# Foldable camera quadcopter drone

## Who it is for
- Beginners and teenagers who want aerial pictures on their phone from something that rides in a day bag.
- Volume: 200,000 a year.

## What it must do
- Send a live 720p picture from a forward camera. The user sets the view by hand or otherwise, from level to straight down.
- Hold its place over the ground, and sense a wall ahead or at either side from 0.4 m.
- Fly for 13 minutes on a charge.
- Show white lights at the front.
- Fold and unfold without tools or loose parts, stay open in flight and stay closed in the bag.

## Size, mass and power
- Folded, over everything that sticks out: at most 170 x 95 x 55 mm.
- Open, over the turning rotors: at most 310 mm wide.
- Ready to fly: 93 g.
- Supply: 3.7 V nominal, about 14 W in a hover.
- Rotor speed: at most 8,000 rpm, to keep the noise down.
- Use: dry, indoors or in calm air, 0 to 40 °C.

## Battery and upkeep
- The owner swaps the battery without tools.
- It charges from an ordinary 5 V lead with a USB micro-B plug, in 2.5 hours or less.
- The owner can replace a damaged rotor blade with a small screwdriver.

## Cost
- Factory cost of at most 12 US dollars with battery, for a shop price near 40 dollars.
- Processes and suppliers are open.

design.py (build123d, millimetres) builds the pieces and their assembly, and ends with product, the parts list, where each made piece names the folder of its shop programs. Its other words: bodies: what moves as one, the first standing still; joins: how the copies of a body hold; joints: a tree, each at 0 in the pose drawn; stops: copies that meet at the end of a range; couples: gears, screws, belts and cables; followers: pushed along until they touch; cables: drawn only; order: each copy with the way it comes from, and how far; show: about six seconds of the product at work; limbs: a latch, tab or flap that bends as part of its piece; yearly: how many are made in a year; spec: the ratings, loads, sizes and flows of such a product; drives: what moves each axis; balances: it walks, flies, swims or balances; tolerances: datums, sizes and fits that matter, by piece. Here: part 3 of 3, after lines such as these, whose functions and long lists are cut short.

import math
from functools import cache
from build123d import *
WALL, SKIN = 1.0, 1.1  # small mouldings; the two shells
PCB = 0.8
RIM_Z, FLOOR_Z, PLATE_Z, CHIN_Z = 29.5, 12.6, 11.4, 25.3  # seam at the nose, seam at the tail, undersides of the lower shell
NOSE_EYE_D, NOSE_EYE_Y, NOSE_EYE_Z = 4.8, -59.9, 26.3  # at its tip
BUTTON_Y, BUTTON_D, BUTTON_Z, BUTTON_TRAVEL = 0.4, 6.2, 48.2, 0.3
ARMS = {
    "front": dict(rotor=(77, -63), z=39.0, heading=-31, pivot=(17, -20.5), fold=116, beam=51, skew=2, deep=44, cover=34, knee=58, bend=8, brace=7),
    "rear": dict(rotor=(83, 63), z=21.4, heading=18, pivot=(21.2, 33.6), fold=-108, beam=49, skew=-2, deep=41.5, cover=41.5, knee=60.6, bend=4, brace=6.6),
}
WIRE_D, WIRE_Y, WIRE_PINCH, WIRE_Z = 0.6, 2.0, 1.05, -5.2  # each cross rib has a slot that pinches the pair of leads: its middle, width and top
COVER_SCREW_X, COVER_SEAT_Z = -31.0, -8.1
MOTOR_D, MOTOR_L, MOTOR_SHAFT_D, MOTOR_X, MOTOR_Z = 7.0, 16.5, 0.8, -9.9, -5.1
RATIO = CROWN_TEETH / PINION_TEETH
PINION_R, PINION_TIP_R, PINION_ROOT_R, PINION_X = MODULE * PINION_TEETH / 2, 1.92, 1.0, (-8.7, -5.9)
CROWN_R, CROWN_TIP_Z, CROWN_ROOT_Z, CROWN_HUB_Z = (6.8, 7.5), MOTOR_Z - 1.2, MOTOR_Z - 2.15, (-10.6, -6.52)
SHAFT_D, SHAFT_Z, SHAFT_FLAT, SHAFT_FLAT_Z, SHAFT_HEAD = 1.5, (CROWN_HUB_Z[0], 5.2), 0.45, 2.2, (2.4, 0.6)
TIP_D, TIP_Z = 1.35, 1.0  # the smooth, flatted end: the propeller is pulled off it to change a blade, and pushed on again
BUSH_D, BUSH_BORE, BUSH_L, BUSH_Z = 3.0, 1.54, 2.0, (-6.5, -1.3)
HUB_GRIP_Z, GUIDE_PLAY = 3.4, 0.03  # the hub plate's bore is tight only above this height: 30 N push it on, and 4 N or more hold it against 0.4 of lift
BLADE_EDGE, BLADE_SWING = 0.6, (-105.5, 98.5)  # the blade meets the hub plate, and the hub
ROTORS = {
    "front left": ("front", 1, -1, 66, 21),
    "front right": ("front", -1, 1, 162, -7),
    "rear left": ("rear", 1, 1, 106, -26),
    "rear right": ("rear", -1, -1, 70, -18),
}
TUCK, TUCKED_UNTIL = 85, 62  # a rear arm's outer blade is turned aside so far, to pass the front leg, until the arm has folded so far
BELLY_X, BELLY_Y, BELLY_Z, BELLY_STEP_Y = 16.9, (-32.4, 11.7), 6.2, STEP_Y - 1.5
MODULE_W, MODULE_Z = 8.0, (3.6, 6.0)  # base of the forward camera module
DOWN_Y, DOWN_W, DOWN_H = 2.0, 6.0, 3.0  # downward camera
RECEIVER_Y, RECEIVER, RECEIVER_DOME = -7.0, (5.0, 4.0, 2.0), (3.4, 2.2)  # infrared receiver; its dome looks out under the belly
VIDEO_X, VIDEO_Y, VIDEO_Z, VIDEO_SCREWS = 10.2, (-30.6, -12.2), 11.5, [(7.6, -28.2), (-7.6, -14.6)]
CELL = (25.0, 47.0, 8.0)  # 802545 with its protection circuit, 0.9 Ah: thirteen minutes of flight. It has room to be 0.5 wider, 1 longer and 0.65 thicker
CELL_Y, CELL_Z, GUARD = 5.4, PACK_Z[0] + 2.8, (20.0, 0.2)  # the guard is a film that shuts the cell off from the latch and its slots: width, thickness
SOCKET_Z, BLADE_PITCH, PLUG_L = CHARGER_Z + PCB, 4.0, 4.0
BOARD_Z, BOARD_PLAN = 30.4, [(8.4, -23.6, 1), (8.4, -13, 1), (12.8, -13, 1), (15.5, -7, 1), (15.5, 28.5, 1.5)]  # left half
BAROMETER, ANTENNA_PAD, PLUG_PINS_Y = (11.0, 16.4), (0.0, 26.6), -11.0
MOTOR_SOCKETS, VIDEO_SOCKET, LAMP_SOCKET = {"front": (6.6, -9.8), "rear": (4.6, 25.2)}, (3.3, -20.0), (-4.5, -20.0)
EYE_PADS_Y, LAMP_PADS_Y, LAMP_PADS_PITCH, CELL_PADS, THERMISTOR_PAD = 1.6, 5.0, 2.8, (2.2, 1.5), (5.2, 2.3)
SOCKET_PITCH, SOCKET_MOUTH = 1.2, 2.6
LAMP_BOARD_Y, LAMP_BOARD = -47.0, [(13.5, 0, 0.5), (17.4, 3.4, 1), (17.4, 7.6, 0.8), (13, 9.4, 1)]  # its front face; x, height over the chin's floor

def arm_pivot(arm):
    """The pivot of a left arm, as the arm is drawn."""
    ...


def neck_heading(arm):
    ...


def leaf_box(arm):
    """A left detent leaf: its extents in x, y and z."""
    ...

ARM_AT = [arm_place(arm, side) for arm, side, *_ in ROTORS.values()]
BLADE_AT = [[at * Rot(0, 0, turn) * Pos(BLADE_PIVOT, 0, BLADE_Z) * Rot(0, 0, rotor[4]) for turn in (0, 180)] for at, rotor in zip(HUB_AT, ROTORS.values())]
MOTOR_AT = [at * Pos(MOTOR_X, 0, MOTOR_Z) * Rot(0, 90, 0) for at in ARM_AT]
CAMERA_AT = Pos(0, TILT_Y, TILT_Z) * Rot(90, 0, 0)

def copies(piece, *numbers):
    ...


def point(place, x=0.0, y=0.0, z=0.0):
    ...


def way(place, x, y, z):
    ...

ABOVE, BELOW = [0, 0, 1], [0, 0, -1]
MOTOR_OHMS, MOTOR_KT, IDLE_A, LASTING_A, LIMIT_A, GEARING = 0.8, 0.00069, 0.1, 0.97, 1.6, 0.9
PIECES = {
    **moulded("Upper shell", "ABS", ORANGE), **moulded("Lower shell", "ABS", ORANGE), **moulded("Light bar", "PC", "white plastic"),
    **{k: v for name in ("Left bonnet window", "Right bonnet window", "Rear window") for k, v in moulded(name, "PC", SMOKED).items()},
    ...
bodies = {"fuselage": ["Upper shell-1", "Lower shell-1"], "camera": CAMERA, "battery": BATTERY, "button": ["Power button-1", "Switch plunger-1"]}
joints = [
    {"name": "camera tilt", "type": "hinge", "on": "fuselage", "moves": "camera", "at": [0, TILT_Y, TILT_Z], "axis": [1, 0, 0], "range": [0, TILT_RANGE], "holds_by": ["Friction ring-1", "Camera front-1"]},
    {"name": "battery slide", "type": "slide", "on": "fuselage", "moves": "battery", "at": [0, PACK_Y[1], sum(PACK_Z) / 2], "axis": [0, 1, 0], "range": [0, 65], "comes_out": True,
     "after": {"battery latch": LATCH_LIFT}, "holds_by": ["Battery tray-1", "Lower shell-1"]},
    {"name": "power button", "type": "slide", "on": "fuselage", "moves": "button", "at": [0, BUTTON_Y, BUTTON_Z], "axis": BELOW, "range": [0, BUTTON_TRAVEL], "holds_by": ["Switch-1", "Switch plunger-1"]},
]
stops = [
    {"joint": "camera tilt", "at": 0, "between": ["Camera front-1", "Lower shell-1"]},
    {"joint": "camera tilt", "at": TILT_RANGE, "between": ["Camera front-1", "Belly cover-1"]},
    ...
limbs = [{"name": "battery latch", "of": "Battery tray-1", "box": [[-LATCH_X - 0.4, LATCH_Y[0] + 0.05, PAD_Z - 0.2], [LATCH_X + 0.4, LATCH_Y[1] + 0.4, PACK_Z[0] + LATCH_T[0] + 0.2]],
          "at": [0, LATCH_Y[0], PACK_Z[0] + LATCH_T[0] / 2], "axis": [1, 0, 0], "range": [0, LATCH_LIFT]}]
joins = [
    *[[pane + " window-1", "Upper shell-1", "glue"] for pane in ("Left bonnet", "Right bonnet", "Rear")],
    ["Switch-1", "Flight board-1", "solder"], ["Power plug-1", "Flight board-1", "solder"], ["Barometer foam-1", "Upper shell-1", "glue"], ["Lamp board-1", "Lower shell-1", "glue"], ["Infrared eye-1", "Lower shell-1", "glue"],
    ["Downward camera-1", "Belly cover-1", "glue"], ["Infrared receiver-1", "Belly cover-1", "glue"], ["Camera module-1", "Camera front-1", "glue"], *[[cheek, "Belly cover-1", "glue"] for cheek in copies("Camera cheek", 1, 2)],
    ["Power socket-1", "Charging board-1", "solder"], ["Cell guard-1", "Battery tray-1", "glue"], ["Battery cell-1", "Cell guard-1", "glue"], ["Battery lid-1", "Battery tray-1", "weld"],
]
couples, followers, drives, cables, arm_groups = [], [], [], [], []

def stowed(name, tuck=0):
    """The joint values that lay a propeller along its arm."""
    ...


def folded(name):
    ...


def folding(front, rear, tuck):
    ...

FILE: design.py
def motor_lead(name, at, arm, side, lead):
    """Lead 0 or 1 of a motor: down the channel, side by side through the pinching slots, round the sleeve, and to its socket under the flight board."""
    a, socket = ARMS[arm], MOTOR_SOCKETS[arm]
    root, lane, inward = Pos(*arm_pivot(arm)) * Rot(0, 0, neck_heading(arm)), WIRE_Y + (lead - 0.5) * (WIRE_PINCH - WIRE_D), (-1, 0, 0)
    high, z, step = WIRE_Z - WIRE_D / 2 - 0.1, WIRE_Z - 0.4 - 0.7 * lead, (0.5 - lead) * SOCKET_PITCH
    run = [((MOTOR_X - MOTOR_L, 0.6, z + 0.8), inward), ((COVER_SCREW_X, 2.9, z), inward), *(((x, lane, high), inward) for x in (10 - a["beam"], 3 - a["beam"], 3.4 - a["knee"]))]
    run += [(point(root, x, y, h), way(root, -1, turn, 0)) for x, y, h, turn in ((a["brace"] + 1, lane, high, 0), (a["brace"] - 1, lane, high, 0), (2.4, 2.8, z, 0.7), (0, 3.8, z, 0))]
    if arm == "front":
        # folding unwinds these leads
        fixed = [((15.6, -16.2, 30.4 - 0.7 * lead), (-1, 0.3, -0.6)), ((10.6, -14.4, 28.8 - 0.7 * lead), (-1, 0, 0)), ((socket[0] + step, socket[1] - SOCKET_MOUTH, BOARD_Z - 0.7), (0, 1, 0.1))]
    else:
        # folding winds these leads 7 mm further round the sleeve, out of a loop that the detent leaf fences off from the pack
        fixed = [((17.4, 32, a["z"] + z), (0, -1, 0)), ((17.4, 26.5, a["z"] + z - 0.3), (0, -1, 0)), ((17.3, 22.4 - 0.7 * lead, 19), (0, 0, 1)), ((15.8, 28.6 - 0.8 * lead, 25.6), (-0.2, 0.6, 1)),
                 ((10, 31.4 + 0.8 * lead, 28.6), (-1, 0, 0.1)), ((socket[0] + step, socket[1] + SOCKET_MOUTH, BOARD_Z - 0.7), (0, -1, 0.1))]
    return [[name + " arm", point(at, x, side * y, h), way(at, u, side * v, w)] for (x, y, h), (u, v, w) in run] + [["fuselage", [side * x, y, h], [side * u, v, w]] for (x, y, h), (u, v, w) in fixed]


for k, (name, (arm, side, turning, _, lag)) in enumerate(ROTORS.items()):
    n, at, a = k + 1, ARM_AT[k], ARMS[arm]
    beam_copy, outward = f"{name.capitalize()} arm-1", way(at, 1, 0, 0)
    cover = f"{arm.capitalize()} arm cover-{k % 2 + 1}"
    cap = ("Left leg-1", "Right leg-1", "Pod cap-1", "Pod cap-2")[k]
    blades = copies("Anticlockwise blade" if turning > 0 else "Clockwise blade", 1 + 2 * (k // 2), 2 + 2 * (k // 2))
    bushes, pod_screws, hub_screws = copies("Bush", 2 * n - 1, 2 * n), copies("Pod screw", 3 * n - 2, 3 * n - 1, 3 * n), copies("Hub screw", 2 * n - 1, 2 * n)
    can, pad, armature, pinion, gear, shaft, hub, plate, cover_screw = (f"{piece}-{n}" for piece in ("Motor", "Motor pad", "Motor armature", "Pinion", "Crown gear", "Rotor shaft", "Propeller hub", "Hub plate", "Cover screw"))
    bodies[name + " arm"] = [beam_copy, cover, cap, can, pad, cover_screw, *bushes, *pod_screws]
    bodies[name + " armature"] = [armature, pinion]
    bodies[name + " propeller"] = [shaft, gear, hub, plate, *hub_screws]
    fold_axis = [0, 0, math.copysign(1, side * a["fold"])]
    # The blades lie loose; a hand turns them along the arm before it folds, and the spinning hub throws them out again
    joints += [
        {"name": name + " fold", "type": "hinge", "on": "fuselage", "moves": name + " arm", "at": [side * a["pivot"][0], a["pivot"][1], a["z"] + MOTOR_Z], "axis": fold_axis, "range": [0, abs(a["fold"])],
         "after": stowed(name, TUCK) | (folded(name.replace("front", "rear")) if arm == "front" else {}), "holds_by": ["Lower shell-1", beam_copy]},
        {"name": name + " rotor", "type": "hinge", "on": name + " arm", "moves": name + " propeller", "at": point(at), "axis": [0, 0, turning]},
        {"name": name + " motor", "type": "hinge", "on": name + " arm", "moves": name + " armature", "at": point(MOTOR_AT[k]), "axis": outward},
    ]
    stops += [{"joint": name + " fold", "at": end, "between": [beam_copy, "Upper shell-1"]} for end in (0, abs(a["fold"]))]
    for i, blade in enumerate(blades):
        swing = [turning * end - lag for end in BLADE_SWING][::turning]
        bodies[f"{name} blade {i + 1}"] = [blade]
        joints.append({"name": f"{name} blade fold {i + 1}", "type": "hinge", "on": name + " propeller", "moves": f"{name} blade {i + 1}", "at": point(BLADE_AT[k][i]), "axis": ABOVE, "range": swing, "holds_by": "load"})
        stops += [{"joint": joints[-1]["name"], "at": turning * end - lag, "between": [blade, other]} for end, other in zip(BLADE_SWING, (plate, hub))]
    couples.append({"follows": name + " motor", "drive": name + " rotor", "ratio": -turning * RATIO, "between": [pinion, gear]})
    rated, peak = (round(MOTOR_KT * (amps - IDLE_A) * RATIO * GEARING, 5) for amps in (LASTING_A, LIMIT_A))
    drives.append({"joint": name + " rotor", "by": [can, armature], "rated": rated, "peak": peak, "speed": 48000})
    (x0, x1), (y0, y1), (z0, z1) = leaf_box(arm)
    sides, middle = sorted((side * (x0 - 0.3), side * (x1 + 1.1))), side * (x0 + x1) / 2
    if arm == "front":
        leaf = {"box": [[sides[0], y0 - 0.3, z0 + 0.1], [sides[1], y1 + 0.3, z1 + 0.2]], "at": [middle, a["pivot"][1], z0 + 0.1], "axis": [0, -side, 0]}
    else:
        leaf = {"box": [[sides[0], y0 + 0.1, z0 - 0.2], [sides[1], y1 + 0.3, z1 + 0.2]], "at": [middle, y0 + 0.1, (z0 + z1) / 2], "axis": [0, 0, side]}
    limbs.append({"name": name + " detent", "of": "Lower shell-1", **leaf, "range": [0, 4.2 if arm == "front" else 3.4]})
    followers.append({"joint": name + " detent", "between": [name + " detent", beam_copy], "toward": -1})
    joins += [*[[b, beam_copy, "press"] for b in bushes], [pad, cover, "glue"], [pinion, armature, "press"], [gear, shaft, "press"], [plate, shaft, "press"]]
    # The plus lead, red or white, ends on pin 1 of its socket, VBAT, which lies toward +x at the front and toward -x at the rear
    colours = (("red", "blue") if turning > 0 else ("white", "black"))[::side if arm == "front" else -side]
    cables += [{"d": WIRE_D, "finish": colour + " plastic", "through": motor_lead(name, at, arm, side, lead)} for lead, colour in enumerate(colours)]
    # The propeller is pressed on while the pod is still open: the shaft's head stands on an anvil, and a feeler under the hub plate leaves END_FLOAT
    arm_groups += [
        {"group": name + " propeller", "steps": [{"put": [hub]}, {"put": blades, "from": BELOW, "travel": 6}, {"put": [plate], "from": BELOW, "travel": 6}, {"put": hub_screws, "from": BELOW, "travel": 6}]},
        {"group": name + " motor", "steps": [{"put": [can, armature]}, {"put": [pinion], "from": outward, "travel": 6}]},
        {"group": name + " cover", "steps": [{"put": [cover]}, {"put": [pad], "from": ABOVE, "travel": 5}]},
        {"group": name + " gear", "steps": [{"put": [shaft]}, {"put": [gear], "from": ABOVE, "travel": 18}]},
        {"group": name + " arm", "steps": [
            {"put": [beam_copy]}, {"put": bushes[:1], "from": BELOW, "travel": 8}, {"put": bushes[1:], "from": ABOVE, "travel": 6}, {"put": [f"@{name} motor"], "from": BELOW, "travel": 12},
            {"put": [f"@{name} cover"], "from": BELOW, "travel": 8}, {"put": [cover_screw], "from": BELOW, "travel": 8}, {"put": [f"@{name} gear"], "from": BELOW, "travel": 20},
            {"put": [f"@{name} propeller"], "from": ABOVE, "travel": 10}, {"put": [cap], "from": BELOW, "travel": 10}, {"put": pod_screws, "from": BELOW, "travel": 12}]},
    ]

# Lift. A rotor takes 2.3 mN m at 6500 rpm and lifts 40 g at 8000; the motor's back EMF is 0.362 V for each 1000 rotor rpm.
#   Leads, MOSFET and shunt add 0.1 ohm to the winding, and the cell and its connector have 0.07.
#   hover                    6540 rpm, 0.85 A, 3.1 V at the motor, which loses 0.8 W
#   all four, cell at 4.2 V  7770 rpm, 1.16 A, 151 g: 1.4 times the weight; at 3.7 V 7030 rpm and 123 g
#   blocked                  4.3 A without a limit: the controller reads each motor's shunt, holds it to LIMIT_A and stops all four after 0.3 s there
# Supply rails
#   VBAT  3.0 to 4.2 V, 7 A at most with all four motors at their limit: cell with protection -> charging board -> blade connector, whose plug is soldered to the flight board
#   VSYS  VBAT behind the power latch, 0.45 A: regulator, lamps, infrared emitters and receiver, video module
#   +3V0  3.0 V, 60 mA: regulator on the flight board -> controller, inertial sensor, barometer, radio
#   VBUS  5 V, 0.5 A: USB micro-B on the pack -> charger -> cell, which is full in two hours; the cell's thermistor allows it from 0 to 45 C
# Loads
#   four motors: a low-side MOSFET, a shunt and a flywheel diode each; two leads down each arm to a keyed socket
#   headlamps and the infrared emitter in the nose: two MOSFETs on the flight board; a three-core cable
#   infrared emitters in the flanks: on the flight board, a MOSFET each. The three emitters send 38 kHz bursts in turn, and the receiver under the belly hears a wall at 0.5 m
#   video module, 0.22 A, and infrared receiver: a five-core cable with VSYS, ground, the serial pair and the receiver's signal; a ribbon to each camera
#   power button: turns the latch on, which the controller then holds. The emergency stop comes by radio and turns off all four motor MOSFETs.
AFT, UNDER_BOARD, RECEIVER_Z = [0, 1, 0], BOARD_Z - 0.7, BELLY_Z + SKIN + RECEIVER[2] - 0.3
for s, colour in ((1, "red plastic"), (-1, "black plastic")):
    cables += [
        {"d": 1.3, "finish": colour, "through": [["battery", [s * CELL_PADS[0], CELL_Y, CELL_Z + CELL[2] - 1.2], [0, -1, -0.1]], ["battery", [s * CELL_PADS[0], CELL_PADS[1], SOCKET_Z + 0.5], [0, -1, -0.2]]]},
        {"d": 0.5, "finish": colour, "through": [["fuselage", [s * 1.25, NOSE_EYE_Y + 6.2, NOSE_EYE_Z], AFT], ["fuselage", [s * 1.25, LAMP_BOARD_Y, CHIN_Z + SKIN + EYE_PADS_Y], AFT]]},
        # the receiver's supply, from the video module's pads
        {"d": 0.5, "finish": colour, "through": [["fuselage", [-6 + s * 0.6, VIDEO_Y[1] - 1.5, VIDEO_Z], [0, 0.6, -1]], ["fuselage", [-RECEIVER[0] / 2, RECEIVER_Y - s * 0.6, RECEIVER_Z], [1, 0, 0]]]},
    ]
cables.append({"d": 0.5, "finish": "yellow plastic", "through": [["battery", [THERMISTOR_PAD[0], CELL_Y, CELL_Z + CELL[2] - 1.2], [0, -1, -0.1]], ["battery", [*THERMISTOR_PAD, SOCKET_Z], [0, -0.5, -1]]]})
# Both cables have a service loop: the lamps' plug hangs out through the hatch while the lower shell goes on, and the belly is held 35 mm off while its plug is pressed in
for k, colour in enumerate(("red", "black", "yellow")):
    step = k - 1
    run = [([step * LAMP_PADS_PITCH, LAMP_BOARD_Y + PCB, CHIN_Z + SKIN + LAMP_PADS_Y], AFT), ([7, -39, 31.4 + 0.55 * step], AFT), ([0, -35, 32 + 0.55 * step], [-1, 0, 0]), ([-8, -31, 31 + 0.55 * step], AFT),
           ([LAMP_SOCKET[0] + step * SOCKET_PITCH, LAMP_SOCKET[1] - SOCKET_MOUTH, UNDER_BOARD], AFT)]
    cables.append({"d": 0.5, "finish": colour + " plastic", "through": [["fuselage", *stop] for stop in run]})
for k, colour in enumerate(("red", "black", "yellow", "white", "green")):
    step = k - 2
    start = ([(step + 0.5) * SOCKET_PITCH, -15.4, VIDEO_Z + PCB + 2.6], [0.3, -0.3, 1]) if k < 4 else ([RECEIVER[0] / 2, RECEIVER_Y, RECEIVER_Z], [1, 0, 0])
    run = [start, ([8, -14.5 + 0.55 * step, 16.6], [1, 0, 0.1]) if k < 4 else ([12, -13, 10.5], [0.1, -0.5, 1])]
    run += [([13 + 0.55 * step, -15, 20], [0, -0.6, 1]), ([12 + 0.55 * step, -22, 20], [0, -0.3, -1]), ([8 + 0.55 * step, -23, 16], [-1, -0.3, 0]), ([5.6 + 0.55 * step, -26.5, 25], ABOVE),
            ([VIDEO_SOCKET[0] + step * SOCKET_PITCH, VIDEO_SOCKET[1] - SOCKET_MOUTH, UNDER_BOARD], AFT)]
    cables.append({"d": 0.5, "finish": colour + " plastic", "through": [["fuselage", *stop] for stop in run]})
cables += [
    {"d": 0.2, "finish": "#c8862a plastic", "through": [["camera", point(CAMERA_AT, 0, 3.1, MODULE_Z[0]), [0, 1, 0]], ["camera", point(CAMERA_AT, 0, 3.1, -6.4), [0, 1, 0]], ["fuselage", [0, -28, 22.5], [0, 1, 0.4]],
                                                        ["fuselage", [0, -20.5, 20.5], BELOW], ["fuselage", [0, -25.5, 17], [0, -1, 0]], ["fuselage", [0, -28.7, VIDEO_Z + PCB + 1.2], BELOW]]},
    {"d": 0.2, "finish": "#c8862a plastic", "through": [["fuselage", [0, DOWN_Y - DOWN_W / 2, BELLY_Z + SKIN + 2.8], [0, -1, 0]], ["fuselage", [0, -12.6, VIDEO_Z - 0.7], [0, -1, 0]]]},
    # quarter-wave wire antennas of the radio and of the video module; their far ends lie free
    {"d": 0.6, "finish": "white plastic", "through": [["fuselage", [*ANTENNA_PAD, BOARD_Z + PCB], ABOVE], ["fuselage", [ANTENNA_PAD[0], ANTENNA_PAD[1] + 7, 40], [0, 1, 0]], ["fuselage", [ANTENNA_PAD[0], 50.5, 40], [0, 1, 0]]]},
    {"d": 0.6, "finish": "black plastic", "through": [["fuselage", [-8, -26, VIDEO_Z + PCB], ABOVE], ["fuselage", [-13, -20, 20], [-0.3, 1, 0]], ["fuselage", [-13.5, -14.5, 14], BELOW], ["fuselage", [-13.5, -7.5, 9.4], [0, 1, 0]]]},
]

# The motors are plugged in as the arms go on; the lamps and the belly through the hatch, once the lower shell is screwed on.
order = [
    *arm_groups,
    {"group": "flight board", "steps": [{"put": ["Flight board-1"]}, {"put": ["Switch-1", "Switch plunger-1"], "from": ABOVE, "travel": 5}, {"put": ["Power plug-1"], "from": BELOW, "travel": 5}]},
    {"group": "lower shell", "steps": [{"put": ["Lower shell-1"]}, {"put": ["Infrared eye-1"], "from": [0, -1, 0], "travel": 10}, {"put": ["Lamp board-1", "Light bar-1"], "from": ABOVE, "travel": 20}]},
    {"group": "camera", "steps": [{"put": ["Camera front-1"]}, {"put": ["Camera module-1"], "from": [0, 1, 0], "travel": 12}, {"put": ["Camera back-1"], "from": [0, 1, 0], "travel": 6}, {"put": copies("Camera screw", 1, 2), "from": [0, 1, 0], "travel": 12}]},
    {"group": "belly", "steps": [
        {"put": ["Belly cover-1"]}, {"put": ["Downward camera-1", "Infrared receiver-1", "Video module-1"], "from": ABOVE, "travel": 22}, {"put": copies("Video screw", 1, 2), "from": ABOVE, "travel": 20},
        {"put": ["@camera"], "from": [0, -1, 0], "travel": 20}, {"put": copies("Friction ring", 1, 2), "from": [0, -1, 0], "travel": 14},
        {"put": ["Camera cheek-1"], "from": [1, 0, 0], "travel": 8}, {"put": ["Camera cheek-2"], "from": [-1, 0, 0], "travel": 8}]},
    {"group": "charging board", "steps": [{"put": ["Charging board-1"]}, {"put": ["Power socket-1"], "from": ABOVE, "travel": 5}]},
    {"group": "battery", "steps": [{"put": ["Battery tray-1"]}, {"put": ["Cell guard-1"], "from": ABOVE, "travel": 14}, {"put": ["Battery cell-1"], "from": ABOVE, "travel": 14}, {"put": ["@charging board"], "from": ABOVE, "travel": 10}, {"put": ["Battery lid-1"], "from": ABOVE, "travel": 12}]},
    {"put": ["Upper shell-1"]},
    {"put": ["Left bonnet window-1", "Right bonnet window-1", "Rear window-1", "Power button-1", "Barometer foam-1"], "from": BELOW, "travel": 40},
    {"put": ["@flight board"], "from": BELOW, "travel": 30},
    {"put": ["Battery cradle-1"], "from": BELOW, "travel": 22},
    {"put": copies("Board screw", 1, 2, 3, 4), "from": BELOW, "travel": 28},
    *[{"put": [f"@{name} arm"], "from": BELOW, "travel": 35} for name in ROTORS],
    {"put": ["@lower shell"], "from": BELOW, "travel": 35},
    {"put": [*copies("Pivot screw", 1, 2, 3, 4), *copies("Nose screw", 1, 2)], "from": BELOW, "travel": 30},
    {"put": ["@belly"], "from": BELOW, "travel": 25},
    {"put": copies("Belly screw", 1, 2, 3, 4), "from": BELOW, "travel": 8},
    {"put": ["@battery"], "from": [0, 1, 0], "travel": 70},
]

# The press fits of the rotor drive: their core pins and the shaft's die are cut to these limits, under and over the size as drawn
BUSH_SEATS = [{"at": [0, 0, z + BUSH_L / 2], "size": [-0.075, 0.04]} for z in BUSH_Z]
GRIP_MIDDLE_Z = (HUB_GRIP_Z + SHAFT_Z[1]) / 2
tolerances = {
    **{f"{name.capitalize()} arm": {"features": BUSH_SEATS} for name in ROTORS},
    "Pinion": {"features": [{"at": [0, 0, (PINION_X[1] - PINION_X[0]) / 2], "size": [-0.03, 0.03]}]},
    "Crown gear": {"features": [{"at": [0, 0, sum(CROWN_HUB_Z) / 2], "size": [-0.04, 0.03]}]},
    "Hub plate": {"features": [{"at": [0, 0, GRIP_MIDDLE_Z], "size": [-0.045, 0.02]}]},
    "Rotor shaft": {"features": [{"at": [-TIP_D / 2, 0, GRIP_MIDDLE_Z], "size": [-0.015, 0.015]}]},
}

SPIN = 1440
FOLDING = [(0, 0, -TUCK), (0, TUCKED_UNTIL, -TUCK), (0, -ARMS["rear"]["fold"], 0), (ARMS["front"]["fold"], -ARMS["rear"]["fold"], 0)]
product = {
    "name": "Folding camera quadcopter drone",
    "yearly": 200000,
    "pieces": PIECES,
    "bodies": bodies,
    "joins": joins,
    "joints": joints,
    "stops": stops,
    "couples": couples,
    "limbs": limbs,
    "followers": followers,
    "drives": drives,
    "balances": True,
    "cables": cables,
    "order": order,
    "tolerances": tolerances,
    "show": [
        {"move": {"power button": BUTTON_TRAVEL}, "light": True, "seconds": 0.2},
        {"move": {"power button": 0, "camera tilt": 90, **{name + " rotor": SPIN / 2 for name in ROTORS}}, "seconds": 1.4, "steady": True},
        {"move": {"camera tilt": 0, **{name + " rotor": SPIN for name in ROTORS}}, "seconds": 1.4, "steady": True},
        *[{"move": folding(*pose), "seconds": 0.55} for pose in FOLDING + FOLDING[-2::-1]],
        {"move": {joint: (SPIN + 360) * joint.endswith("rotor") for name in ROTORS for joint in stowed(name)}, "seconds": 0.8},
    ],
    "spec": {"grams": 93, "volts": 3.7, "watts": 14, "run_hours": 0.22, "celsius": [0, 40], "rpm": 8000},
}
